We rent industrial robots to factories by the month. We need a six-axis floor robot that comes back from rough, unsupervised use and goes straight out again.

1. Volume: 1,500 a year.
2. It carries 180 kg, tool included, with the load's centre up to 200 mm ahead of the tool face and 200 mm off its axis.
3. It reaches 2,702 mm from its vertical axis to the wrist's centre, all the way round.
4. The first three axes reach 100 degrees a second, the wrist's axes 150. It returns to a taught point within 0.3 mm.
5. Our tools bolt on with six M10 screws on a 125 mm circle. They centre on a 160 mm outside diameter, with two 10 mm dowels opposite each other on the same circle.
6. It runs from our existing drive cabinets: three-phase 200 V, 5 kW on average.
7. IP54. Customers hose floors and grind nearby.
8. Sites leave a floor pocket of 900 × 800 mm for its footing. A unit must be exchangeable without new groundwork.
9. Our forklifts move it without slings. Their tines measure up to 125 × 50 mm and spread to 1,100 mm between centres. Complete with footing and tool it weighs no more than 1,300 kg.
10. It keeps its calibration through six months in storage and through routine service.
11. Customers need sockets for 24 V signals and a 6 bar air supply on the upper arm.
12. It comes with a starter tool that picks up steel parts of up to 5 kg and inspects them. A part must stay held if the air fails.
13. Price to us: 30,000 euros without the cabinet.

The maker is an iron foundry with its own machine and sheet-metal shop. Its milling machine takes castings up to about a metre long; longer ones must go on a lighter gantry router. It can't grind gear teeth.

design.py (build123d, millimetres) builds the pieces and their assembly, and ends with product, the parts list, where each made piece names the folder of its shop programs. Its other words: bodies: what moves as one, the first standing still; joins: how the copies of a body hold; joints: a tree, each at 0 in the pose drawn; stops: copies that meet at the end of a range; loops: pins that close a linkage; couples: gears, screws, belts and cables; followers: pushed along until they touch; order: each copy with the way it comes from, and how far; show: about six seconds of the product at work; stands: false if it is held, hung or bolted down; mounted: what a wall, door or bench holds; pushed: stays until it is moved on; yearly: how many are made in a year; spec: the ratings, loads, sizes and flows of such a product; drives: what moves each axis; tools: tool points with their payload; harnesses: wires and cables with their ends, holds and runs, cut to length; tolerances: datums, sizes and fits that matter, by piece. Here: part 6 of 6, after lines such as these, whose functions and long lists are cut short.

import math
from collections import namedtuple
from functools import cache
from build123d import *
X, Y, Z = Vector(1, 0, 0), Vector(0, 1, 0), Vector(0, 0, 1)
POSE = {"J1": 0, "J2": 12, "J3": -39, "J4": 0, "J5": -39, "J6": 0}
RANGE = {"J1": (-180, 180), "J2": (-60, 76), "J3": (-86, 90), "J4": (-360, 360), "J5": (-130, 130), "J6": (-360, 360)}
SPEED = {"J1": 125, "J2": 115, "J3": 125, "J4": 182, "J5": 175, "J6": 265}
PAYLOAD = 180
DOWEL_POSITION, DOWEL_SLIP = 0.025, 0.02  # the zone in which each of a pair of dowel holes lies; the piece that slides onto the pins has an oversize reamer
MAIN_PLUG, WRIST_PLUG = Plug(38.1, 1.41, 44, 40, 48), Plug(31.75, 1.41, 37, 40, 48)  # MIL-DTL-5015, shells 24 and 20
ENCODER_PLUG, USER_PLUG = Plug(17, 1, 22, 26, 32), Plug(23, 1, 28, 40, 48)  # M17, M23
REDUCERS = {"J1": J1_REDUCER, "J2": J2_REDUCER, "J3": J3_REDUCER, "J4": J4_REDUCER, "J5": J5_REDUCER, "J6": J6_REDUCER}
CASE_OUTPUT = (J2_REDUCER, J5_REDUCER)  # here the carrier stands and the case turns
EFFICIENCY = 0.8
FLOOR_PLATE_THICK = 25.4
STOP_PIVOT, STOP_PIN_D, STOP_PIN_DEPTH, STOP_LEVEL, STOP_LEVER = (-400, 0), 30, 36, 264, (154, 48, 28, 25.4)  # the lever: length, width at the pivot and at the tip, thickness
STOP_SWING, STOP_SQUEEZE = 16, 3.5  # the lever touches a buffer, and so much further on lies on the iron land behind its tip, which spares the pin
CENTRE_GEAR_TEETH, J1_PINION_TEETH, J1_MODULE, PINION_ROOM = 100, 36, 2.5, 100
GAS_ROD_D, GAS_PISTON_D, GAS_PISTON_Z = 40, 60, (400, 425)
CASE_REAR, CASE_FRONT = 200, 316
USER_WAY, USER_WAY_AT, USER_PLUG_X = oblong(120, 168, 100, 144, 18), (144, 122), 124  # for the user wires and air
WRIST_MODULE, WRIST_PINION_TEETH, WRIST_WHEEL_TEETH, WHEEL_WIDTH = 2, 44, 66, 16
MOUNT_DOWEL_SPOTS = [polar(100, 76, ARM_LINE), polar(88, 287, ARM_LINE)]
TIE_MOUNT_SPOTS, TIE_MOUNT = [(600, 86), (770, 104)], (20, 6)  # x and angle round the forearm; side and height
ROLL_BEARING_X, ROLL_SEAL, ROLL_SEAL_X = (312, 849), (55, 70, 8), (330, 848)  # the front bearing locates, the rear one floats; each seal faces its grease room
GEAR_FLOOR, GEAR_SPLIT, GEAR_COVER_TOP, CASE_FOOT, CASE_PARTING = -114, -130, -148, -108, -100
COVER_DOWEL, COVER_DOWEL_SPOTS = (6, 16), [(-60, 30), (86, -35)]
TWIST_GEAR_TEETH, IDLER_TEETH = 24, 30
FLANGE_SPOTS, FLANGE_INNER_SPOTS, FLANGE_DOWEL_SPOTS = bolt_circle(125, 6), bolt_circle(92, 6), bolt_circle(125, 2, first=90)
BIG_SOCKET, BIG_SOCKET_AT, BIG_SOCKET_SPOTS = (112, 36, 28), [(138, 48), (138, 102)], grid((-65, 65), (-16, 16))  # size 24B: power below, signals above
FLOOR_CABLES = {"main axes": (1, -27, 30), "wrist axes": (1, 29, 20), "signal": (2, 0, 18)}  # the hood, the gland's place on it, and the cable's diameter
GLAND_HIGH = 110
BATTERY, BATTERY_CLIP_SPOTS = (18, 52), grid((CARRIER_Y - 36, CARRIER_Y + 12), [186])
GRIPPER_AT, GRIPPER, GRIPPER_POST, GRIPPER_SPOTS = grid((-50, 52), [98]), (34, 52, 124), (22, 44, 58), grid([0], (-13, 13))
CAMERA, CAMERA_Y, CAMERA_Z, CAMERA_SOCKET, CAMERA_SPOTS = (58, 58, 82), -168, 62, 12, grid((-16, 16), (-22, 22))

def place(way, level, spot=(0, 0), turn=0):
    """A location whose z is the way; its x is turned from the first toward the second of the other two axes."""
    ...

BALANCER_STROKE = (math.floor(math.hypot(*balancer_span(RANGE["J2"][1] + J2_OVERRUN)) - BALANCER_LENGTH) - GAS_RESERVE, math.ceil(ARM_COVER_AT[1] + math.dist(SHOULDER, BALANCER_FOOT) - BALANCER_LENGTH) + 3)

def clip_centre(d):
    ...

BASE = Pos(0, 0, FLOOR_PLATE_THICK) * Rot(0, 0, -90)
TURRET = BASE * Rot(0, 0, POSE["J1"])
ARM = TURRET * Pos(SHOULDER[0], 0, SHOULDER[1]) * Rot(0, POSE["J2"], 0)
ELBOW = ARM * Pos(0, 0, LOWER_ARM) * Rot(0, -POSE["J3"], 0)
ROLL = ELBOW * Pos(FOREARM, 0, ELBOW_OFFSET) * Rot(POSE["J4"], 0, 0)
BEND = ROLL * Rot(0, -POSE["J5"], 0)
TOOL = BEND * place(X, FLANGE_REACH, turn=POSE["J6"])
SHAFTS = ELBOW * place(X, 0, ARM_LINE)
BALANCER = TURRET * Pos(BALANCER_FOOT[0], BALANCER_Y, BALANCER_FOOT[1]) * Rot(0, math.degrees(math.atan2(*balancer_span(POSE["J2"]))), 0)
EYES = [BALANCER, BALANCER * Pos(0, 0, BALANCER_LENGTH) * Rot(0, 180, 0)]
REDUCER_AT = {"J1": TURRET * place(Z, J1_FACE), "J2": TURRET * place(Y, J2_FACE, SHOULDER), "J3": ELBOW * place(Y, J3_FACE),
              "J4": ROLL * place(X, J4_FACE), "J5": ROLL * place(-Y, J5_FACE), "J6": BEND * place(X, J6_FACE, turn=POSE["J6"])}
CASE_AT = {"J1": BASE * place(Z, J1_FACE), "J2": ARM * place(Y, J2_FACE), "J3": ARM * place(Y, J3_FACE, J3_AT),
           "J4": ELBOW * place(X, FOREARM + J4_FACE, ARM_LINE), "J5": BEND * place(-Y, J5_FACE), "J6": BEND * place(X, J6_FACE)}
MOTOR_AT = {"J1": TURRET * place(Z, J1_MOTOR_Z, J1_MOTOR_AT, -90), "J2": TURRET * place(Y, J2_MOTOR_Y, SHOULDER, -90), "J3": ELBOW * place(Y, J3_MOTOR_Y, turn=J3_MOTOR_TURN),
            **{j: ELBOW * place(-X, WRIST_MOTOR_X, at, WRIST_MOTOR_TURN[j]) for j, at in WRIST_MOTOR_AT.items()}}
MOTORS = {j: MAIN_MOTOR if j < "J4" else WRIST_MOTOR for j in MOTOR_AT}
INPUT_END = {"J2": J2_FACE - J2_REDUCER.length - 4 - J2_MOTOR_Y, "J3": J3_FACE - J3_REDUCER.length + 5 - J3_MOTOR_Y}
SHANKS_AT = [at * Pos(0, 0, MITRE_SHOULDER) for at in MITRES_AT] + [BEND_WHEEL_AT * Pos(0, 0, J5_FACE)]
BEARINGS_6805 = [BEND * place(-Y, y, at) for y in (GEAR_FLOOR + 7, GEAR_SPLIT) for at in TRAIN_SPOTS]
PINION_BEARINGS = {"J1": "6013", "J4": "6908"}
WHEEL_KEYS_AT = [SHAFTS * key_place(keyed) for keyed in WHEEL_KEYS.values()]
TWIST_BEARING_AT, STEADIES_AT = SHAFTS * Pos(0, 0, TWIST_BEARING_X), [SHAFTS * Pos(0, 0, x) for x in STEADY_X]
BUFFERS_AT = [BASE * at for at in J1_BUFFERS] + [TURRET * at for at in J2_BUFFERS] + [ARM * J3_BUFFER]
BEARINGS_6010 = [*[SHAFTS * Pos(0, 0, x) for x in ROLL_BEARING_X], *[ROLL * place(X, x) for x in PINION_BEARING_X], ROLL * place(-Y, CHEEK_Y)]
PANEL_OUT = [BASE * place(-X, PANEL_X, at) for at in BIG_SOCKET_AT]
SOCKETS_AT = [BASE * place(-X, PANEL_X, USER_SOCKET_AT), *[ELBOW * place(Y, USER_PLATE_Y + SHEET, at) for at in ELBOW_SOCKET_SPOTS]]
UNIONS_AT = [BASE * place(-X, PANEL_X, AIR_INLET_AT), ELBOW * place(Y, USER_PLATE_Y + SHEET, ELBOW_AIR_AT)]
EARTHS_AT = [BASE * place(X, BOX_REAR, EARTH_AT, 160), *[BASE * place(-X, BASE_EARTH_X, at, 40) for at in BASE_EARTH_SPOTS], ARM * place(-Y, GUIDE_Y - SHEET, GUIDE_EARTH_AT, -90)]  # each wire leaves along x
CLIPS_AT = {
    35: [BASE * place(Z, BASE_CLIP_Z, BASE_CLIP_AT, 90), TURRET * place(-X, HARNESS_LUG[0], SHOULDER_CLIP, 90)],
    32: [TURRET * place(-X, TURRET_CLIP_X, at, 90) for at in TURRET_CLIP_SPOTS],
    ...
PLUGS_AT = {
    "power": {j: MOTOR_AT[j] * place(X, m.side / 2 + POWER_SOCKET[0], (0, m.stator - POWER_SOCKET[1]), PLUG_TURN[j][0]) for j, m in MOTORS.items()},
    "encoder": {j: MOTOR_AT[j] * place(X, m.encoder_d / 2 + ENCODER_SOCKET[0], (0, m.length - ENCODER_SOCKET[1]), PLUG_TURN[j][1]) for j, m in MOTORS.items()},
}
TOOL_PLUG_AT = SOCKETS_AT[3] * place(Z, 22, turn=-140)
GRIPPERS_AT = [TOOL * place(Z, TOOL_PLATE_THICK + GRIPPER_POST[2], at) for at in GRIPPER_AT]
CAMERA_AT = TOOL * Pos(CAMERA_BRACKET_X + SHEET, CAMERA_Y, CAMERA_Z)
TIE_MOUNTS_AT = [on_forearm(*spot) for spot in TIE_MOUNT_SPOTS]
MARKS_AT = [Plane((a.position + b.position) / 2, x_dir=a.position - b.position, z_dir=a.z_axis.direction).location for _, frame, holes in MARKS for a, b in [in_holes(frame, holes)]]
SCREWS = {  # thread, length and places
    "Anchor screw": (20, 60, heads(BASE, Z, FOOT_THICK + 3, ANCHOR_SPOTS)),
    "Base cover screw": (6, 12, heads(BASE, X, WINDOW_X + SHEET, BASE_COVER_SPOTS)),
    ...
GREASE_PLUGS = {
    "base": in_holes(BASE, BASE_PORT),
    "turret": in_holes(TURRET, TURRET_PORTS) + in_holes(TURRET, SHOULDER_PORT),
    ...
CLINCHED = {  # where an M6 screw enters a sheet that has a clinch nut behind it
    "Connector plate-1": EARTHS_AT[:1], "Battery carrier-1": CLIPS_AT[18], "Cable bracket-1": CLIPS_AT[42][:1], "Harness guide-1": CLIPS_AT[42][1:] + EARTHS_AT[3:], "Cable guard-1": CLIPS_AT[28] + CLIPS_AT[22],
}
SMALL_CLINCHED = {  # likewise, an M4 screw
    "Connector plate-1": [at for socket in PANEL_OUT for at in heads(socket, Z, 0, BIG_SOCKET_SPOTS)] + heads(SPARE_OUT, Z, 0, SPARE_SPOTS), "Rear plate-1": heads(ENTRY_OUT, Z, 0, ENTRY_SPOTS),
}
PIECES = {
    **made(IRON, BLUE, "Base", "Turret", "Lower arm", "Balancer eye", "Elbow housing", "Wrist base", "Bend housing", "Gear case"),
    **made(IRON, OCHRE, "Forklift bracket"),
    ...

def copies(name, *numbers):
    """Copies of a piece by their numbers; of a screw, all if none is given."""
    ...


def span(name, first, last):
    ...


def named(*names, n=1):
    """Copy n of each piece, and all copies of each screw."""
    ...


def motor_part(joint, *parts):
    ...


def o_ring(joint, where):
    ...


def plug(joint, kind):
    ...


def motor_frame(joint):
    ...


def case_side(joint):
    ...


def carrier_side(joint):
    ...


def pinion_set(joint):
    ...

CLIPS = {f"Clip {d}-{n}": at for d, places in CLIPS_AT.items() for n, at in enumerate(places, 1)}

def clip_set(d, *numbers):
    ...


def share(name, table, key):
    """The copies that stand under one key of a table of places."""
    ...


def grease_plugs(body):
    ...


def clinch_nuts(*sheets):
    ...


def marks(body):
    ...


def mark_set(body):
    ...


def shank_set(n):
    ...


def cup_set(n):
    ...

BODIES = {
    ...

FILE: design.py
    "elbow": [*named("Elbow housing", "Elbow motor base", "Motor base screw", "Wrist motor mount", "Mount screw", "Bearing 6903 outer", "Bearing cap", "Bearing cap screw", "Forearm", "Forearm screw", "Roll collar",
                     "Cable guard", "Guard screw", "User plate", "User plate screw", "Red cap", "Tool plug", "Elbow bulkhead", "Bearing 6908 outer"),
              *named("Black cap", "Air union", "Union nut", n=2), *span("User socket", 2, 4), *span("Socket nut", 2, 4), *copies("Mount dowel", 1, 2),
              *copies("Bearing 6010 outer", 1, 2), *copies("Roll seal", 1, 2), *carrier_side("J3"), *case_side("J4"), *motor_frame("J3"), *motor_frame("J4"), *motor_frame("J5"), *motor_frame("J6"),
              *motor_part("J3", "bearing"), *motor_part("J4", "bearing"), motor_part("J5", "bearing")[1], *clip_set(28, 1, 2), *clip_set(22, 1), *clip_set(12, 1, 2), *copies("Tie mount", 1, 2),
              *clinch_nuts("Cable guard-1"), *grease_plugs("elbow"), *mark_set("elbow")],
    "J3 rotor": motor_part("J3", "rotor", "key") + named("J3 input gear", "J3 gear screw"),
    "J4 rotor": motor_part("J4", "rotor", "key") + pinion_set("J4") + ["Bearing 6908 inner-1"],
    "J4 shaft": named("Roll shaft", "J4 wheel", "J4 input gear", "Bearing 6906 outer") + copies("Bearing 6010 inner", 1, 2) + ["Circlip 50-2"],
    "wrist": [*named("Wrist base", "Wrist adapter", "Neck screw"), *carrier_side("J4"), *carrier_side("J5"), *copies("Bearing 6010 outer", 3, 4), "Bearing 6010 inner-5", *cup_set(2), *cup_set(5),
              "Seal sleeve-1", *copies("Carrier dowel", 1, 2), *clip_set(12, 3), *grease_plugs("wrist"), *mark_set("wrist")],
    "J5 motor bearing": motor_part("J5", "bearing")[:1],
    "J5 rotor": motor_part("J5", "rotor", "key") + pinion_set("J5"),
    "J5 shaft": [*named("Bend shaft", "Wheel key", "J5 wheel", "Bearing 6906 inner", "Bend bevel pinion", "Pinion spacer", "Circlip 50", "Circlip 35"), *copies("Bearing 6003 outer", 1, 2),
                 *copies("Bearing 6010 inner", 3, 4), *cup_set(1)],
    "J5 input": named("Bend bevel wheel", "J5 input gear") + shank_set(5),
    "bend housing": [*named("Bend housing", "Bend cover", "Twist cover", "Gear case", "Gear case screw", "Gear cover", "Gear cover screw"), *case_side("J5"), *case_side("J6"), "Bearing 6010 outer-5",
                     "Cheek seal-1", *copies("Cover dowel", 1, 2), *cup_set(3), *span("Bearing 6805 outer", 1, 6), *clip_set(12, 4), *grease_plugs("bend housing")],
    "J6 motor front bearing": motor_part("J6", "bearing")[:1],
    "J6 motor rear bearing": motor_part("J6", "bearing")[1:],
    "J6 rotor": motor_part("J6", "rotor", "key") + pinion_set("J6"),
    "J6 shaft bearing": ["Bearing 6903 cage-1"],
    "J6 shaft": named("Twist shaft", "J6 wheel", "Bearing 6903 inner", "Mitre gear") + ["Wheel key-2"] + copies("Circlip 17", 1, 2) + copies("Bearing 6003 inner", 1, 2) + shank_set(1),
    "J6 cross shaft": ["Twist gear-1", "Mitre gear-2", *shank_set(2), *copies("Bearing 6805 inner", 1, 4)],
    "J6 idler": ["Idler gear-1", *copies("Bearing 6805 inner", 2, 5)],
    "J6 lay shaft": ["Twist gear-2", "Mitre gear-3", *shank_set(3), *copies("Bearing 6805 inner", 3, 6)],
    "J6 input": ["Mitre gear-4", "J6 input gear-1", *shank_set(4)],
    "flange": [*named("Tool flange", "Tool plate", "Tool screw", "Gripper screw", "Camera bracket", "Camera gusset", "Camera bracket screw", "Camera", "Camera screw"), *carrier_side("J6"), *cup_set(4), *copies("Carrier dowel", 3, 4),
               *copies("Tool dowel", 1, 2), *copies("Gripper post", 1, 2), *copies("Gripper", 1, 2), *clip_set(12, 5), *grease_plugs("flange")],
}

CHEEK_GEARS = ("Twist gear-1", "Idler gear-1", "Twist gear-2")
BEARING_FITS = {  # what each bearing's outer and inner ring is pressed into and onto; None where it is a sliding fit
    "32905": [*[("Bend bevel pinion-1", "Mitre gear-1")] * 2, *[("Wrist base-1", "Mitre gear-2")] * 2, *[("Gear case-1", "Mitre gear-3")] * 2, *[("J6 reducer carrier-1", "Mitre gear-4")] * 2,
              *[("J5 reducer carrier-1", "Bend bevel wheel-1")] * 2],
    "6805": [(None, gear) for gear in CHEEK_GEARS] * 2,
    "6010": [(None, "Roll shaft-1"), ("Forearm-1", "Roll shaft-1"), *[("Wrist base-1", "Bend bevel pinion-1")] * 2, ("Gear case-1", None)],
    "6013": [(None, "J1 pinion-1")],
    "6908": [(None, "J4 pinion-1")],
    "6906": [("J4 wheel-1", "Bend shaft-1")],
    "6903": [(None, "Twist shaft-1")],
    "6003": [("J5 wheel-1", None), ("Bend bevel pinion-1", None)],
}
# Flat joints between housings and covers take liquid gasket. All screws and plugs take thread locker, which also seals those that open into a grease room.
JOINS = [
    *[[f"Bearing {size} {ring}-{n}", seat, "press"] for size, fits in BEARING_FITS.items() for n, fit in enumerate(fits, 1) for ring, seat in zip(("outer", "inner"), fit) if seat],
    *[[copy, seat, "press"] for n in (1, 2) for copy, seat in (
        (f"Guide bush-{n}", "Guide tube-1"), (f"Core plug-{n}", "Lower arm-1"), (f"Mount dowel-{n}", "Elbow housing-1"), (f"Tool dowel-{n}", "Tool flange-1"),
        (f"Roll seal-{n}", "Forearm-1"), (f"Cover dowel-{n}", "Gear case-1"), (f"Carrier dowel-{n}", "J4 reducer carrier-1"), (f"Carrier dowel-{n + 2}", "J6 reducer carrier-1"),
        (f"Eye seal-{n}", f"Balancer eye-{n}"), (f"Eye bearing cup-{2 * n - 1}", f"Balancer eye-{n}"), (f"Eye bearing cup-{2 * n}", f"Balancer eye-{n}"))],
    *[[nut, sheet, "press"] for sheet in CLINCHED for nut in clinch_nuts(sheet)], *[[nut, sheet, "press"] for sheet in SMALL_CLINCHED for nut in share("Clinch nut M4", SMALL_CLINCHED, sheet)],
    ["Guide tube seal-1", "Turret-1", "press"], ["Cheek seal-1", "Gear case-1", "press"], ["Seal sleeve-1", "Wrist base-1", "press"],
    ["J4 wheel-1", "Roll shaft-1", "press"], ["J5 wheel-1", "Bend shaft-1", "press"], ["J6 wheel-1", "Twist shaft-1", "press"],
    ["Bend bevel wheel-1", "J5 input gear-1", "press"], ["Mitre gear-4", "J6 input gear-1", "press"],
    ["Base bulkhead-1", "Base-1", "glue"], ["Elbow bulkhead-1", "Elbow housing-1", "glue"],
    ["Battery carrier-1", "Box cover-1", "weld"],  # three spots
    ["Camera gusset-1", "Camera bracket-1", "weld"],  # TIG fillets
    *[[mount, "Forearm-1", "glue"] for mount in copies("Tie mount", 1, 2)],
    *[[f"Battery pack-{n}", f"Clip 18-{n}", "clamp"] for n in (1, 2)],
]


# ---- Joints
def spot_in(frame, *at):
    return [round(v, 4) for v in (frame * Pos(*at or (0, 0, 0))).position]


def way_in(frame, way=Z):
    return [round(v, 7) for v in ((frame * Pos(way)).position - frame.position).normalized()]


def hinge(name, on, frame, axis=Z, moves=None, **more):
    return {"name": name, "type": "hinge", "on": on, "moves": moves or name, "at": spot_in(frame), "axis": way_in(frame, axis), **more}


def main_axis(name, on, moves, frame, axis):
    return {**hinge(name, on, frame, axis, moves, range=[end - POSE[name] for end in RANGE[name]]), "at": spot_in(REDUCER_AT[name], 0, 0, -REDUCERS[name].length / 2)}


def couple(follows, drive, ratio, follower, driver, **more):
    return {"follows": follows, "drive": drive, "ratio": ratio, "between": [follower, driver], **more}


# The wrist is a differential: the J5 motor turns with J4 as well, and the J6 motor with J4 and J5.
JOINTS = [
    main_axis("J1", "base", "turret", TURRET, Z), main_axis("J2", "turret", "lower arm", ARM, Y), main_axis("J3", "lower arm", "elbow", ELBOW, -Y),
    main_axis("J4", "elbow", "wrist", ROLL, X), main_axis("J5", "wrist", "bend housing", BEND, -Y), main_axis("J6", "bend housing", "flange", TOOL, Z),
    hinge("stop lever", "base", BASE * place(Z, STOP_LEVEL + 10, STOP_PIVOT), range=[-STOP_SWING, STOP_SWING]),
    hinge("balancer rod", "turret", BALANCER, Y, range=[-55, 55]),
    {**hinge("balancer cylinder", "balancer rod", BALANCER * Pos(0, 0, GAS_PISTON_Z[0]), range=list(BALANCER_STROKE)), "type": "slide"},
    hinge("J1 input", "turret", REDUCER_AT["J1"]), hinge("J1 rotor", "turret", MOTOR_AT["J1"]), hinge("J2 rotor", "turret", MOTOR_AT["J2"]), hinge("J3 rotor", "elbow", MOTOR_AT["J3"]),
    hinge("J4 shaft", "elbow", SHAFTS * Pos(0, 0, ROLL_BEARING_X[0])), hinge("J4 rotor", "elbow", MOTOR_AT["J4"], -Z),
    hinge("J5 input", "wrist", SHANKS_AT[4]), hinge("J5 shaft", "wrist", BEARINGS_6010[2]),
    hinge("J5 motor bearing", "elbow", MOTOR_AT["J5"], -Z), hinge("J5 rotor", "J5 motor bearing", MOTOR_AT["J5"], -Z),
    hinge("J6 input", "bend housing", SHANKS_AT[3]), hinge("J6 lay shaft", "bend housing", BEARINGS_6805[2], -Z),
    hinge("J6 idler", "bend housing", BEARINGS_6805[1], -Z), hinge("J6 cross shaft", "bend housing", BEARINGS_6805[0], -Z),
    hinge("J6 shaft bearing", "wrist", TWIST_BEARING_AT), hinge("J6 shaft", "J6 shaft bearing", TWIST_BEARING_AT),
    hinge("J6 motor front bearing", "elbow", MOTOR_AT["J6"], -Z), hinge("J6 motor rear bearing", "J6 motor front bearing", MOTOR_AT["J6"], -Z), hinge("J6 rotor", "J6 motor rear bearing", MOTOR_AT["J6"], -Z),
]
J1_STAGE, WRIST_STAGE = CENTRE_GEAR_TEETH / J1_PINION_TEETH, WRIST_WHEEL_TEETH / WRIST_PINION_TEETH
COUPLES = [
    *[couple(f"{j} {follower}", j, sign * REDUCERS[j].ratio, f"{j} input gear-1", f"{j} reducer case-1" if REDUCERS[j] in CASE_OUTPUT else f"{j} reducer carrier-1", unit=True)
      for j, follower, sign in (("J1", "input", 1), ("J2", "rotor", -1), ("J3", "rotor", 1), ("J4", "shaft", 1), ("J5", "input", 1), ("J6", "input", 1))],
    couple("J1 rotor", "J1 input", -J1_STAGE, "J1 pinion-1", "Centre gear-1"),
    couple("J4 rotor", "J4 shaft", -WRIST_STAGE, "J4 pinion-1", "J4 wheel-1"),
    couple("J5 shaft", "J5 input", 1, "Bend bevel pinion-1", "Bend bevel wheel-1"),
    *[couple(follows, drive, -WRIST_STAGE, "J5 pinion-1", "J5 wheel-1") for follows, drive in (("J5 motor bearing", "J4"), ("J5 rotor", "J5 shaft"))],
    couple("J6 lay shaft", "J6 input", 1, "Mitre gear-3", "Mitre gear-4"),
    couple("J6 idler", "J6 lay shaft", -TWIST_GEAR_TEETH / IDLER_TEETH, "Idler gear-1", "Twist gear-2"),
    couple("J6 cross shaft", "J6 idler", -IDLER_TEETH / TWIST_GEAR_TEETH, "Twist gear-1", "Idler gear-1"),
    couple("J6 shaft bearing", "J5", 1, "Mitre gear-1", "Mitre gear-2"),
    couple("J6 shaft", "J6 cross shaft", -1, "Mitre gear-1", "Mitre gear-2"),
    *[couple(follows, drive, -WRIST_STAGE, "J6 pinion-1", "J6 wheel-1") for follows, drive in (("J6 motor front bearing", "J4"), ("J6 motor rear bearing", "J6 shaft bearing"), ("J6 rotor", "J6 shaft"))],
]


def drive(joint, stage=1, **more):
    gain = REDUCERS[joint].ratio * stage * EFFICIENCY
    return {"joint": joint, "by": motor_part(joint, "stator", "rotor"), "rated": int(MOTORS[joint].rated * gain), "peak": int(MOTORS[joint].peak * gain), "speed": SPEED[joint], "brake": True, **more}


# ---- Order of assembly
def put(names, frame, way=Z, travel=60):
    return {"put": [names] if isinstance(names, str) else names, "from": way_in(frame, way), "travel": travel}


def aside(name, first, *steps):
    return {"group": name, "steps": [{"put": [first] if isinstance(first, str) else first}, *steps]}


def screw_in(name, *numbers):
    """Screws that point the same way."""
    _, length, places = SCREWS[name]
    return put(copies(name, *numbers), places[numbers[0] - 1 if numbers else 0], Z, length + 10)


def screw_in_round(name, lift):
    """A ring of screws round the forearm's axis, each brought in from the side."""
    axis = Vector(way_in(SHAFTS))
    outward = [(offset - axis * offset.dot(axis)).normalized() for at in SCREWS[name][2] for offset in [at.position - SHAFTS.position]]
    return [{"put": [copy], "path": [list(axis * lift), list(way * 150)]} for copy, way in zip(copies(name), outward)]


def bearing(size, *numbers):
    return copies(f"Bearing {size} outer", *numbers) + copies(f"Bearing {size} inner", *numbers)


def fit_reducer(joint, way, travel, *bench_steps):
    """It takes its two O-rings on the bench."""
    parts = named(f"{joint} reducer case", f"{joint} reducer carrier", f"{joint} main seal", *[f"{joint} input gear"] * (joint not in INPUT_END)) + copies(f"{joint} main bearing", 1, 2)
    at = CASE_AT[joint]
    return [aside(f"{joint} reducer", parts, put(o_ring(joint, "case"), at, -Z), put(o_ring(joint, "carrier"), at, Z, 30), *bench_steps), put(f"@{joint} reducer", at, way, travel)]


def fit_motor(joint):
    """The gear is keyed and screwed to the shaft on the bench; a long pinion takes its bearing first."""
    at, gear, first = MOTOR_AT[joint], named(f"{joint} input gear", f"{joint} gear screw") if joint in INPUT_END else pinion_set(joint), []
    if joint in PINION_BEARINGS:
        first = [aside(f"{joint} drive", gear[0], put(bearing(PINION_BEARINGS[joint], 1), at, Z if joint == "J1" else -Z, 120))]
        gear[0] = f"@{joint} drive"
    return [*first, aside(f"{joint} motor", motor_part(joint, "stator", "rotor", "brake", "encoder", "bearing", "key"), *[put(copy, at, -Z, 130) for copy in o_ring(joint, "motor") + gear]),
            put(f"@{joint} motor", at, Z, 180 if joint < "J4" else 125), put(motor_part(joint, "screw"), at, Z, 200)]


def fit_bevel(gear, n, travel=60):
    """A bevel gear takes its bearings, shims and circlip on the bench."""
    shank, parts = SHANKS_AT[n - 1], (f"Bevel shim-{2 * n - 1}", bearing("32905", 2 * n - 1), f"Cup ring-{n}", bearing("32905", 2 * n), f"Bevel shim-{2 * n}", f"Circlip 25-{n}")
    return [aside(f"bevel gear {n}", gear, *[put(part, shank, Z, 40) for part in parts]), put(f"@bevel gear {n}", shank, -Z, travel)]


def fit_cheek_gear(n):
    """A spur gear of the cheek has both its bearings pressed on at the bench."""
    return [aside(f"cheek gear {n}", CHEEK_GEARS[n - 1], put(bearing("6805", n), BEND, Y, 120), put(bearing("6805", n + 3), BEND, -Y)), put(f"@cheek gear {n}", BEND, -Y, 120)]


def press_nuts(sheet):
    return [put(nut, at, -Z, 10) for nut, at in zip(clinch_nuts(sheet), CLINCHED[sheet])]


def fit_sheet(sheet, *way):
    return [aside(sheet.lower(), sheet, *press_nuts(sheet)), put(f"@{sheet.lower()}", *way)]


def fit_clips(d, *numbers):
    return [put(copy, CLIPS[f"Clip {d}-{n}"], Z, 20) for n in numbers for copy in clip_set(d, n)]


def fit_bulkhead(fitting, nut, places, *numbers):
    return [put(copies(fitting, *numbers), places[numbers[0] - 1], Z, 30), put(copies(nut, *numbers), places[numbers[0] - 1], -Z, 20)]


def fit_buffers(*numbers):
    return [put(f"Stop buffer-{n}", BUFFERS_AT[n - 1], Z, 20) for n in numbers]


def fit_marks(body):
    return [step for n in marks(body) for step in (put(f"Mark plate-{n}", MARKS_AT[n - 1], Z, 10), screw_in("Mark screw", 2 * n - 1, 2 * n))]


def fit_grease_plugs(*bodies):
    return [put(copy, at, Z, 20) for body in bodies for copy, at in zip(grease_plugs(body), GREASE_PLUGS[body])]


def fit_eye(n):
    eye = EYES[n - 1]
    return [put(f"Balancer eye-{n}", eye, -Z), put(named("Eye bearing cup", "Eye bearing cone", n=2 * n - 1), eye, Y), put(f"Cone spacer-{n}", eye, -Y),
            put(named("Eye bearing cup", "Eye bearing cone", n=2 * n), eye, -Y), put(f"Eye seal-{n}", eye, Y), put(f"Pin spacer-{n}", eye, Y)]


ORDER = [
    {"put": ["Floor plate-1"]},
    aside("base", "Base-1", {"put": ["Base bulkhead-1"], "path": [[140 * v for v in way_in(BASE, X)], [0, 0, -160]]}),
    put("@base", BASE), put(span("Anchor washer", 1, 8), BASE), screw_in("Anchor screw"), *fit_marks("base"),
    aside("guide tube", "Guide tube-1", put("Guide bush-1", BASE, -Z), put("Guide bush-2", BASE)), put("@guide tube", BASE), screw_in("Guide tube screw"),
    *fit_reducer("J1", Z, 220), screw_in("J1 case screw"), put("Centre gear-1", BASE, Z, 100), screw_in("Centre gear screw"),
    *fit_buffers(1, 2), put("Stop lever-1", BASE), put("Stop pin-1", BASE), screw_in("Stop screw"),
    put("Turret-1", TURRET, Z, 120), screw_in("J1 carrier screw"), put(["Guide tube seal-1", "Grease way plug-1"], TURRET), *fit_buffers(3, 4), *fit_marks("turret"), *fit_motor("J1"),
    aside("lower arm", "Lower arm-1", *fit_reducer("J2", Z, 120), screw_in("J2 case screw"), *fit_reducer("J3", Z, 120), screw_in("J3 case screw"),
          put("Arm cover-1", ARM, Y), screw_in("Arm cover screw"), put(copies("Core plug", 1, 2), ARM, -Y), put("Stop pad-1", ARM, X), *fit_buffers(5), *fit_marks("lower arm")),
    put("@lower arm", ARM, -Y, 450), screw_in("J2 carrier screw"), *fit_motor("J2"),
    put("Elbow housing-1", ELBOW, Y, 300), screw_in("J3 carrier screw"), *fit_marks("elbow"), put("Elbow motor base-1", ELBOW, Y, 130), screw_in("Motor base screw"), *fit_motor("J3"),
    aside("forearm", "Forearm-1", put("Roll seal-2", ELBOW, X), put(bearing("6010", 2), ELBOW, X), put("Roll shaft-1", ELBOW, -X, 620), put("Circlip 50-2", ELBOW, X),
          put("Roll seal-1", ELBOW, -X, 80), put(bearing("6010", 1), ELBOW, -X, 70), put("J4 wheel-1", ELBOW, -X)),
    put("@forearm", ELBOW, X, 90), *screw_in_round("Forearm screw", 36), put("Roll collar-1", ELBOW, X), *fit_reducer("J4", Z, 80), screw_in("J4 case screw"),
    put(copies("Carrier dowel", 1, 2), ROLL, X), put("Wrist adapter-1", ROLL, X), screw_in("J4 carrier screw"), *fit_marks("wrist"),
    aside("bevel pinion", "Bend bevel pinion-1", put(bearing("6003", 2), ROLL, X, 150), put("Circlip 35-1", ROLL, X, 150), *fit_bevel("Mitre gear-1", 1),
          *[put(part, ROLL, -X, 100) for part in (bearing("6010", 4), "Pinion spacer-1", bearing("6010", 3), "Circlip 50-1")]),
    aside("wrist base", "Wrist base-1", put("Seal sleeve-1", ROLL, -Y), *fit_grease_plugs("wrist"), *fit_bevel("Mitre gear-2", 2, 135), put("@bevel pinion", ROLL, -X, 180)),
    put("@wrist base", ROLL, X), *screw_in_round("Neck screw", 34),
    put("Bend housing-1", BEND, X, 260), *fit_reducer("J5", -Z, 100, *fit_bevel("Bend bevel wheel-1", 5)), screw_in("J5 carrier screw"), put("Bend cover-1", BEND, Y), screw_in("J5 case screw"),
    aside("gear case", "Gear case-1", put(bearing("6010", 5), BEND, Y), put("Cheek seal-1", BEND, Y), put(copies("Cover dowel", 1, 2), BEND, -Y), *fit_bevel("Mitre gear-3", 3)),
    put("@gear case", BEND, -Y, 100), screw_in("Gear case screw"), *fit_cheek_gear(1), *fit_cheek_gear(3), *fit_cheek_gear(2), put("Gear cover-1", BEND, -Y), screw_in("Gear cover screw"),
    *fit_reducer("J6", Z, 60, *fit_bevel("Mitre gear-4", 4)), put("Twist cover-1", TOOL), screw_in("J6 case screw"), put(copies("Carrier dowel", 3, 4), TOOL), put("Tool flange-1", TOOL), screw_in("J6 carrier screw"),
    aside("bend shaft", "Bend shaft-1", put(bearing("6906", 1), ELBOW, -X), put("Wheel key-1", WHEEL_KEYS_AT[0]), put("J5 wheel-1", ELBOW, -X), put(bearing("6003", 1), ELBOW, -X)),
    put("@bend shaft", ELBOW, -X, 900),
    aside("twist shaft", "Twist shaft-1", put("Circlip 17-2", ELBOW, -X), put("Wheel key-2", WHEEL_KEYS_AT[1]),
          *[put(part, ELBOW, -X) for part in ("J6 wheel-1", "Wrist motor mount-1", bearing("6903", 1) + ["Bearing 6903 cage-1"], "Circlip 17-1", "Bearing cap-1")], screw_in("Bearing cap screw")),
    put("Elbow bulkhead-1", ELBOW, -X, 30), put(copies("Mount dowel", 1, 2), ELBOW, -X), put("@twist shaft", ELBOW, -X, 1030), screw_in("Mount screw"), *fit_motor("J4"), *fit_motor("J5"), *fit_motor("J6"),
    # the gas spring is pinned empty, and is then filled through its valve; the filling is no step here
    aside("balancer", named("Gas spring rod", "Gas spring cylinder"), *fit_eye(1), *fit_eye(2)),
    put("@balancer", ARM, -Y), put(copies("Balancer pin", 1, 2), ARM, -Y, 140), screw_in("Balancer pin screw"), put(copies("Eye cover", 1, 2), ARM, -Y), screw_in("Eye cover screw"),
    *fit_grease_plugs("base", "turret", "lower arm", "balancer rod", "balancer cylinder", "elbow", "bend housing", "flange"),
    *fit_sheet("Cable bracket-1", TURRET), screw_in("Cable bracket screw"), put("Harness rail-1", TURRET, -X), screw_in("Rail screw"),
    put(span("Guide post", 1, 4), ARM, -Y), *fit_sheet("Harness guide-1", ARM, -Y), screw_in("Guide screw"), *fit_sheet("Cable guard-1", ELBOW), screw_in("Guard screw"),
    *[put(plug(joint, kind), at, Z, 16) for kind, places in PLUGS_AT.items() for joint, at in places.items()],
    # the harness is laid here; its clips are then screwed down, the one in the base through the open back of the box
    *fit_clips(35, 1, 2), *fit_clips(32, 1, 2), *fit_clips(42, 1, 2, 3, 4), *fit_clips(28, 1, 2), *fit_clips(22, 1), put("Earth washer-4", ARM, -Y), screw_in("Earth screw", 4),
    aside("user plate", "User plate-1", *fit_bulkhead("User socket", "Socket nut", SOCKETS_AT, 2, 3, 4), *fit_bulkhead("Air union", "Union nut", UNIONS_AT, 2)),
    put("@user plate", ELBOW, Y), screw_in("User plate screw"), put(["Red cap-1", "Black cap-2"], ELBOW, Y),
    put(copies("Earth washer", 2, 3), BASE, -X), screw_in("Earth screw", 2, 3),
    aside("connector plate", "Connector plate-1", *press_nuts("Connector plate-1"), put(share("Clinch nut M4", SMALL_CLINCHED, "Connector plate-1"), BASE, X, 10),
          put([*copies("Cabinet socket", 1, 2), "Spare cover-1", "Air plug-1"], BASE, -X), screw_in("Socket screw"), put("Union nut-3", BASE, X, 20),
          *fit_bulkhead("User socket", "Socket nut", SOCKETS_AT, 1), *fit_bulkhead("Air union", "Union nut", UNIONS_AT, 1), put("Earth washer-1", BASE, X), screw_in("Earth screw", 1)),
    put("@connector plate", BASE, -X), screw_in("Panel screw"), put(["Black cap-1", "Power cable hood-1", "Cabinet cable hood-1"], BASE, -X), put("Base cover-1", BASE, X), screw_in("Base cover screw"),
    aside("batteries", "Battery carrier-1", *press_nuts("Battery carrier-1"), put("Box cover-1", BASE), put(span("Board spacer", 1, 4), BASE, X), screw_in("Spacer screw"),
          put("Battery board-1", BASE, X), screw_in("Board screw"), *[step for n in (1, 2) for step in (aside(f"pack {n}", f"Clip 18-{n}", put(f"Battery pack-{n}", BASE)), put(f"@pack {n}", BASE, X), put(clip_set(18, n)[1], BASE, X))]),
    put("@batteries", BASE, Z, 160), screw_in("Box screw"),
    aside("rear plate", "Rear plate-1", put(share("Clinch nut M4", SMALL_CLINCHED, "Rear plate-1"), BASE, X, 10), put("Entry cover-1", BASE, -X), screw_in("Entry screw")),
    put("@rear plate", BASE, -X), screw_in("Rear plate screw"),
    put(copies("Forklift bracket", 1, 2), TURRET, Y), screw_in("Bracket screw", 1, 2, 3, 4), put(copies("Forklift bracket", 3, 4), TURRET, -Y), screw_in("Bracket screw", 5, 6, 7, 8),
    aside("camera bracket", "Camera bracket-1", put("Camera gusset-1", TOOL, Z - X)),
    aside("tool", "Tool plate-1", put(copies("Gripper post", 1, 2), TOOL), put(copies("Gripper", 1, 2), TOOL), screw_in("Gripper screw"),
          put("@camera bracket", TOOL), screw_in("Camera bracket screw"), put("Camera-1", TOOL, X), screw_in("Camera screw")),
    put(copies("Tool dowel", 1, 2), TOOL), put("@tool", TOOL), screw_in("Tool screw"), *fit_clips(12, *range(1, 6)),
    *[put(f"Tie mount-{n}", at, Z, 20) for n, at in enumerate(TIE_MOUNTS_AT, 1)], put("Tool plug-1", ELBOW, Y),
]


# ---- Wiring
# The cabinet, which is left out, holds the six drives, the brake outputs and the stop circuit that cuts them. Its rails:
#   three-phase 200 V from one drive each, 27.5 A to J1, J2 and J3 and 13 A to J4, J5 and J6: a floor cable of 14 x 10 mm2 and one of 12 x 4 mm2,
#     the power socket's twelve 40 A and twelve 16 A contacts, and four cores to each motor
#   earth for the frame: the last two cores of the 10 mm2 cable, the power socket's two earth contacts, and a wire each to the connector plate and the base
#   24 V, 1 A to each brake: signal socket, two more cores to its motor's power plug
#   5 V, 0.15 A and data to each encoder: signal socket, two screened pairs each
#   24 V, 0.5 A and data for the camera, and 6 bar for the grippers: user socket and air inlet, screened pairs and hose, then the tool's own
# 3.6 V, 0.1 mA from the battery board keeps each encoder's count: two more cores to its plug.
# The drives and the cabinet's breakers protect the wires. The connector plate, the base and the lower arm's harness guide have earth screws;
# turret and elbow are earthed through their motors, and only 24 V goes beyond the elbow.
# The arm's harness is of loose, fine-stranded PTFE cores and thin pairs in a sleeve. It fills under a third of the guide bushes,
# and takes J1's 180 degrees over the 430 that stand on the axis.
# The branches in the box are long enough to lay the connector plate on the floor behind it, and to lift the batteries out with their cover.
# The cell's own valve switches the air.
PLUG_KINDS = {MAIN_PLUG: "M40 7", WRIST_PLUG: "M23 7", ENCODER_PLUG: "M17 6", USER_PLUG: "M23 12"}


def cable_end(on, by, frame, at=(0, 0, 0), out=Z, **more):
    return {"on": on, "by": by, "at": spot_in(frame, *at), "out": way_in(frame, out), **more}


def plug_end(on, size, at, drawn, **more):
    return cable_end(on, PLUG_KINDS[size], at, (size.arm, 0, size.high - 12), X, drawn=drawn, **more)


def clip_hold(d, n):
    at = CLIPS[f"Clip {d}-{n}"]
    return {"by": f"Clip {d}-{n}", "at": spot_in(at, *clip_centre(d)), "along": way_in(at, Y), "after": clip_set(d, n)[1]}


def breakout(frame, at, along, **more):
    return {"at": spot_in(frame, *at), "along": way_in(frame, Vector(along)), **more}


def led(frame, *points):
    return [spot_in(frame, *at) for at in points]


def sleeved(*via, cover="grey sleeve"):
    return {"via": list(via), "cover": cover}


def branch(*via):
    return sleeved(*via, cover="sleeve")


def motor_wires(joint):
    n = int(joint[1]) - 1
    size, amps = (10, 27.5) if joint < "J4" else (2.5, 13)
    phases = [(f"{joint}_U", "red", amps), (f"{joint}_V", "white", amps), (f"{joint}_W", "black", amps), ("PE", "green-yellow", 0)]
    return [*[[net, f"power.{4 * n + pin}", f"{joint} power.{pin}", f"{size} mm2 {colour} PTFE flex 600 V", load] for pin, (net, colour, load) in enumerate(phases, 1)],
            *[[f"{joint}_BRAKE{pole}", f"signal.{6 * n + pin}", f"{joint} power.{pin}", f"0.75 mm2 {colour} PTFE flex 600 V", 1] for pin, pole, colour in ((5, "+", "brown"), (6, "-", "blue"))],
            *[[net, f"board.{2 * n + pin}", f"{joint} encoder.{4 + pin}", f"AWG24 {colour} PTFE flex 600 V", 0.001] for pin, net, colour in ((1, "VBAT", "orange"), (2, "GND", "grey"))]]


def signal_cable(start, end, first, *nets, onto=0, amps=0.5):
    colours = ("brown", "blue", "white", "green", "yellow", "grey", "pink", "red")
    size, d = (0.25, 6.8) if len(nets) > 2 else (0.2, 4.5)
    return {"kind": f"{len(nets)}x{size} screened twisted-pair torsion robot cable", "d": d, "from": start, "to": end,
            "cores": [[net, str(first + pin), str(onto + pin), colours[pin - 1], amps if onto + pin < 3 else 0.02] for pin, net in enumerate(nets, 1)]}


def pairs(start, end, first, *nets, amps=0.5):
    return [signal_cable(start, end, first + k, *nets[k:k + 2], onto=k, amps=amps) for k in range(0, len(nets), 2)]


def floor_cable(name, kind, cores, contact_amps):
    """It goes on for some metres to the cabinet"""
    n, x, d = FLOOR_CABLES[name]
    hood, side = ("Power cable hood-1", "Cabinet cable hood-1")[n - 1], BIG_SOCKET_AT[n - 1][0] + 1.5 * x - 70 * n
    return {"name": f"Cabinet {name}", "after": hood,
            "ends": {"hood": cable_end(f"Cabinet socket-{n}", "heavy-duty", PANEL_OUT[n - 1], (x, 0, BIG_SOCKET[2] + GLAND_HIGH), drawn=hood, keyed="coding pins", amps=contact_amps),
                     "cabinet": {"by": "open", "at": spot_in(BASE, -900, side, d / 2 + 3 - FLOOR_PLATE_THICK), "out": way_in(BASE, Vector(1, 0.45, 0))}},
            "runs": [["hood", 305 + 45 * n, "cabinet"]],
            "cables": [{"kind": kind, "d": d, "from": "hood", "to": "cabinet", "cores": cores}]}

def socket_cores(socket, *joints):
    """What the arm's harness has on the back of a socket, as cores of a floor cable."""
    wires = [(net, start.split(".")[1], *amps) for joint in joints for net, start, _, _, *amps in motor_wires(joint) if start.startswith(socket)]
    wires += [(net, pin, amps) for joint in joints for pair in ENCODER_PAIRS[joint] if pair["from"] == socket for net, pin, _, _, amps in pair["cores"]]
    return [[net, pin, pin, "green-yellow" if net == "PE" else "black", amps] for net, pin, amps in wires]


def hose(start, end, colour="blue"):
    return {"kind": f"{colour} PU hose 6x4", "d": 6, "from": start, "to": end}


CAMERA_NETS = ("+24V", "0V", "TX+", "TX-", "RX+", "RX-", "TRIGGER", "READY")
ENCODER_PAIRS = {joint: pairs("signal", f"{joint} encoder", 6 * n, *[f"{joint}_{net}" for net in ("5V", "0V", "DATA+", "DATA-")], amps=0.15) for n, joint in enumerate(MOTORS)}
FRAME_EARTHS = {"25": 1, "26": 2}  # the power socket's earth contacts, and the earth screw that each feeds
GRIPPER_PORT = (-GRIPPER[0] / 2 - 12, 0, GRIPPER[2] - 16)
BOX_BRANCHES = {  # free length, and the way of its service loop
    "power": (400, (-365, 135, 62), (-335, 105, 130), (-350, 30, 160), (-365, -25, 115), (-335, -40, 62)),
    "signal": (400, (-375, 140, 110), (-375, 105, 165), (-395, 20, 175), (-400, -45, 125), (-350, -45, 62)),
    "user 1": (400, (-350, 100, 155), (-310, 150, 125), (-330, 110, 60), (-385, 20, 50), (-350, -35, 52)),
    "air 1": (400, (-360, 155, 185), (-320, 160, 130), (-370, 70, 75), (-375, -10, 58)),
    "earth 1": (400, (-400, 112, 165), (-330, 150, 165), (-325, 120, 90), (-385, 20, 68), (-350, -35, 56)),
    "earth 2": (185,), "earth 3": (200,),
    "board": (380, (-330, -170, 95), (-310, -160, 160), (-335, -90, 170), (-350, -55, 100)),
}
ARM_HARNESS = {
    "name": "Arm", "after": "Encoder plug-6",
    "ends": {
        **{name: cable_end(f"Cabinet socket-{n}", "lead", PANEL_OUT[n - 1], (0, 0, -10), -Z) for n, name in enumerate(("power", "signal"), 1)},
        **{f"user {n}": cable_end(f"User socket-{n}", "lead", at, (0, 0, -14), -Z) for n, at in enumerate(SOCKETS_AT, 1)},
        **{f"air {n}": cable_end(f"Air union-{n}", "fitting", at, (0, 0, -14), -Z) for n, at in enumerate(UNIONS_AT, 1)},
        **{f"earth {n}": cable_end(f"Earth screw-{n}", "ring M6", at, out=X, row=way_in(at)) for n, at in enumerate(EARTHS_AT, 1)},
        "board": {"board": "Battery board-1", "ref": "J5"},
        **{f"{joint} {kind}": plug_end(motor_part(joint, part)[0], size, PLUGS_AT[kind][joint], plug(joint, kind), keyed=f"key position {joint[1]}",
                                       fitted_in_place=(joint, kind) == ("J2", "power"))  # this cable is threaded through the turret's wall before its contacts go into the plug
           for joint, motor in MOTORS.items() for kind, part, size in (("power", "stator", motor.plug), ("encoder", "encoder", ENCODER_PLUG))},
    },
    "holds": {
        "base": clip_hold(35, 1), "shoulder": clip_hold(35, 2),
        "rear left": clip_hold(32, 1), "rear right": clip_hold(32, 2),
        **{name: clip_hold(42, n) for n, name in enumerate(("deck", "guide foot", "guide middle", "guide top"), 1)}, "guard side": clip_hold(28, 1), "guard": clip_hold(28, 2),
        "guard left": clip_hold(22, 1), "elbow room": breakout(ELBOW, (165, *USER_WAY_AT), (1, 0, 0)),
    },
    "runs": [
        *[sleeved(end, length, *led(BASE, *way), "base", cover="ties") for end, (length, *way) in BOX_BRANCHES.items()],
        sleeved("base", 910, *led(BASE, (-220, -40, 52), (-140, -28, 26), (-50, -10, 34), (-4, -1, 90), (0, 0, 140), (0, 0, 220), (0, 0, 380), (0, 0, 520), (-8, 26, 595)), "shoulder"),
        branch("shoulder", 520, *led(TURRET, (-20, 185, 600), (10, 195, 530), (110, 175, 485), (170, 235, 468), (215, 285, 495)), "J2 power"),
        branch("shoulder", 585, *led(TURRET, (-15, 185, 605), (10, 195, 545), (110, 175, 500), (168, 235, 482), (195, 320, 520), (245, 348, 560)), "J2 encoder"),
        sleeved("shoulder", 465, *led(TURRET, (-50, 185, 600), (-125, 165, 520), (-230, 95, 445)), "rear left"),
        sleeved("rear left", 106, "rear right"),
        branch("rear right", 215, *led(TURRET, (-274, -150, 450), (-250, -180, 495)), "J1 power"),
        branch("rear right", 335, *led(TURRET, (-280, -150, 465), (-285, -170, 560), (-255, -135, 635)), "J1 encoder"),
        sleeved("rear right", 395, *led(TURRET, (-245, -200, 425), (-130, -255, 428)), "deck"),
        sleeved("deck", 780, *led(TURRET, (200, -258, 440), (345, -254, 540), (375, -252, 740)), "guide foot", 221, "guide middle", 221, "guide top", cover="grey conduit 32"),
        ["guide foot", 145, "earth 4"],
        sleeved("guide top", 545, *led(ARM, (0, -280, 930), (-35, -275, 1100)), "guard side"),
        sleeved("guard side", 315, *led(ELBOW, (-92, -222, 185), (-112, -170, 240), (-126, -105, 220)), "guard"),
        branch("guard", 410, *led(ELBOW, (-128, 5, 235), (-118, -28, 282), (-88, -130, 275), (-38, -198, 250)), "J4 power"),
        branch("guard", 325, *led(ELBOW, (-140, 0, 235), (-138, -35, 272), (-120, -115, 272), (-85, -162, 262)), "J4 encoder"),
        branch("guard", 465, *led(ELBOW, (-128, 15, 240), (-110, -15, 295), (-70, -110, 300), (-15, -175, 315)), "J6 power"),
        branch("guard", 325, *led(ELBOW, (-138, 10, 245), (-125, -20, 300), (-85, -95, 318), (-48, -135, 345)), "J6 encoder"),
        branch("guard", 385, *led(ELBOW, (-128, 30, 245), (-110, 130, 290), (-50, 200, 318)), "J5 power"),
        branch("guard", 320, *led(ELBOW, (-138, 30, 250), (-125, 120, 305)), "J5 encoder"),
        sleeved("guard", 90, "guard left"),
        branch("guard left", 220, *led(ELBOW, (-100, 105, 190), (-88, 160, 125)), "J3 power"),
        branch("guard left", 425, *led(ELBOW, (-105, 120, 205), (-50, 240, 175), (15, 325, 130)), "J3 encoder"),
        sleeved("guard left", 380, *led(ELBOW, (-95, 105, 210), (-20, 150, 185), (75, 146, 135)), "elbow room"),
        *[["elbow room", length, end] for end, length in (("user 2", 165), ("user 3", 140), ("user 4", 120), ("air 2", 140))],
    ],
    "wires": [*[wire for joint in MOTORS for wire in motor_wires(joint)],
              *[["PE", start, f"earth {n}.1", "10 mm2 green-yellow PTFE flex 600 V"] for start, n in (*[(f"power.{pin}", n) for pin, n in FRAME_EARTHS.items()], ("earth 3.1", 4))]],
    "cables": [*[pair for joint in MOTORS for pair in ENCODER_PAIRS[joint]], *pairs("user 1", "user 4", 0, *CAMERA_NETS),
               *pairs("user 1", "user 2", 8, "SPARE1", "SPARE2"), *pairs("user 1", "user 3", 10, "BUS_H", "BUS_L"), hose("air 1", "air 2")],
}
# The tool's cable and hose are clipped to each link of the wrist, so that J4, J5 and J6 each have a short loop of their own.
TOOL_HARNESS = {
    "name": "Tool",
    "ends": {"plug": plug_end("User socket-4", USER_PLUG, TOOL_PLUG_AT, "Tool plug-1"), "air": cable_end("Air union-2", "fitting", UNIONS_AT[1], (0, 0, 20)),
             "camera": cable_end("Camera-1", "M12 8", CAMERA_AT, (-CAMERA_SOCKET, 0, 0), -X),
             "tee": {"by": "splice", "body": "flange", **breakout(TOOL, (-70, 62, 32), (-1, 0.4, 0))},  # a push-in tee
             **{f"gripper {n}": cable_end(f"Gripper-{n}", "fitting", at, GRIPPER_PORT, -X) for n, at in enumerate(GRIPPERS_AT, 1)}},
    "holds": {"pair": breakout(ELBOW, (175, 270, 320), (0.1, -0.5, 0.85)), "root": clip_hold(12, 1),
              **{name: breakout(TIE_MOUNTS_AT[n - 1], (0, 0, TIE_MOUNT[1] + 6.6), (-1, 0, 0), tie=f"Tie mount-{n}") for n, name in enumerate(("middle", "front"), 1)},
              **{name: clip_hold(12, n) for n, name in enumerate(("collar", "neck", "cheek", "tool"), 2)}},
    "runs": [["plug", 230, *led(ELBOW, (140, 285, 185), (155, 295, 265)), "pair"], ["air", 180, *led(ELBOW, (186, 292, 210), (176, 296, 270)), "pair"],
             sleeved("pair", 465, *led(ELBOW, (195, 170, 440), (280, 75, 465), (345, -10, 445)), "root", 204, "middle", 175, "front", 105, "collar", cover="ties"),
             sleeved("collar", 920, *led(ROLL, (-290, -35, 125), (-210, -120, 110), (-190, -190, 0), (-270, -190, -110), (-370, -160, -70), (-350, -130, 20), (-260, -110, 36)), "neck", cover="ties"),
             sleeved("neck", 380, *led(ROLL, (-130, -135, 45)), *led(BEND, (-115, -200, 30), (-50, -170, 0)), "cheek", cover="ties"),
             sleeved("cheek", 1070, *led(BEND, (85, -168, -10), (140, -200, -75), (95, -230, -160), (0, -245, -155), (-30, -255, -60), (45, -255, 15), (160, -235, 0)), *led(TOOL, (-160, -42, 16)), "tool", cover="ties"),
             ["tool", 300, *led(TOOL, (-5, -65, 40), (-35, -105, 55), (-70, -140, 62), (-40, -168, 62)), "camera"], ["tool", 205, *led(TOOL, (5, -10, 32), (-15, 40, 34)), "tee"],
             ["tee", 360, *led(TOOL, (-160, 105, 60), (-185, 115, 140), (-140, 105, 185)), "gripper 1"], ["tee", 480, *led(TOOL, (-170, 115, 60), (-195, 150, 150), (-110, 160, 215), (-30, 130, 195)), "gripper 2"]],
    "cables": [signal_cable("plug", "camera", 0, *CAMERA_NETS), hose("air", "tee", "white"), hose("tee", "gripper 1", "white"), hose("tee", "gripper 2", "white")],
}
HARNESSES = [
    ARM_HARNESS, TOOL_HARNESS,
    *[{"name": f"Battery {n}", "after": clip_set(18, 2)[1],
       "ends": {"pack": cable_end(f"Battery pack-{n}", "lead", at * Pos(clip_centre(BATTERY[0])), (0, -BATTERY[1] / 2, 0), -Y), "board": {"board": "Battery board-1", "ref": f"J{5 - 2 * n}"}},
       "runs": [sleeved("pack", 55, "board", cover="twisted")],
       "wires": [[f"PACK{5 - 2 * n}", "pack.1", "board.1", "AWG24 red", 0.001], ["GND", "pack.2", "board.2", "AWG24 black", 0.001]]} for n, at in enumerate(CLIPS_AT[18], 1)],
    floor_cable("main axes", "14x10 screened flex cable 600 V", socket_cores("power", "J1", "J2", "J3") + [["PE", pin, pin, "green-yellow", 0] for pin in FRAME_EARTHS], 40),
    floor_cable("wrist axes", "12x4 screened flex cable 600 V", socket_cores("power", "J4", "J5", "J6"), 16),
    floor_cable("signal", "36x0.5 screened twisted-pair flex cable", socket_cores("signal", *MOTORS), 10),
]


# ---- Tolerances
def doweled(way, level, spots):
    """A pair of dowel holes that must meet another piece's pair without fitting."""
    return {"features": [{"at": spot_in(place(way, level, spot), 0, 0, -4), "size": "H7", "position": DOWEL_POSITION, "ra": 0.8} for spot in spots]}


TOLERANCES = {
    "Elbow housing": doweled(-X, CASE_REAR, MOUNT_DOWEL_SPOTS), "Wrist motor mount": doweled(X, CASE_REAR, MOUNT_DOWEL_SPOTS),
    "Gear case": doweled(-Y, GEAR_SPLIT, COVER_DOWEL_SPOTS), "Gear cover": doweled(Y, GEAR_SPLIT, COVER_DOWEL_SPOTS),
    "Tool flange": doweled(Z, 0, FLANGE_DOWEL_SPOTS), "Tool plate": doweled(-Z, 0, FLANGE_DOWEL_SPOTS),
}

product = {
    "name": "Six-axis industrial robot, 180 kg payload",
    "yearly": 1500,
    "pieces": PIECES,
    "bodies": BODIES,
    "joins": JOINS,
    "joints": JOINTS,
    "stops": [*[{"joint": "stop lever", "at": side * STOP_SWING, "between": ["Stop lever-1", f"Stop buffer-{n}"]} for n, side in ((1, -1), (2, 1))],
              *[{"joint": "balancer cylinder", "at": end, "between": ["Gas spring cylinder-1", "Gas spring rod-1"]} for end in BALANCER_STROKE]],
    "loops": [{"between": ["balancer cylinder", "lower arm"], "at": spot_in(EYES[1]), "axis": way_in(ARM, Y)}],
    "couples": COUPLES,
    "followers": [{"joint": "stop lever", "between": ["Stop lever-1", "Turret-1"], "pushed": True}],
    # the J6 motor turns with J5 as well as with J4
    "drives": [drive("J1", J1_STAGE), drive("J2"), drive("J3"), drive("J4", WRIST_STAGE), drive("J5", WRIST_STAGE, **{"with": "J4"}), drive("J6", WRIST_STAGE, **{"with": "J4"})],
    "tools": [{"on": "Tool flange-1", "at": spot_in(TOOL), "payload_kg": PAYLOAD}],
    "order": ORDER,
    "tolerances": TOLERANCES,
    "harnesses": HARNESSES,
    "show": [
        {"move": {"J2": 24, "J3": 6, "J5": 18}, "seconds": 1},
        {"move": {"J1": -70, "J2": -8, "J3": 10, "J5": -18, "J6": 90}, "seconds": 1.3},
        {"move": {"J1": -20, "J2": -32, "J3": 30, "J4": 90, "J5": 85, "J6": -90}, "seconds": 1.3},
        {"move": {"J1": 65, "J2": 38, "J3": 34, "J4": 0, "J5": 4, "J6": 65}, "seconds": 1.5},
        {"move": {"J1": 0, "J2": 0, "J3": 0, "J5": 0, "J6": 0}, "seconds": 1.2},
    ],
    "stands": False,
    "mounted": ["Floor plate-1"],  # the anchors welded under it belong to the foundation
    "spec": {"grams": 1127000, "volts": 200, "watts": 5000, "ip": 54, "mates": [["Tool flange-1", "PCD 125"]]},  # 970 kg, and 157 for the forklift brackets, floor plate and tool
}
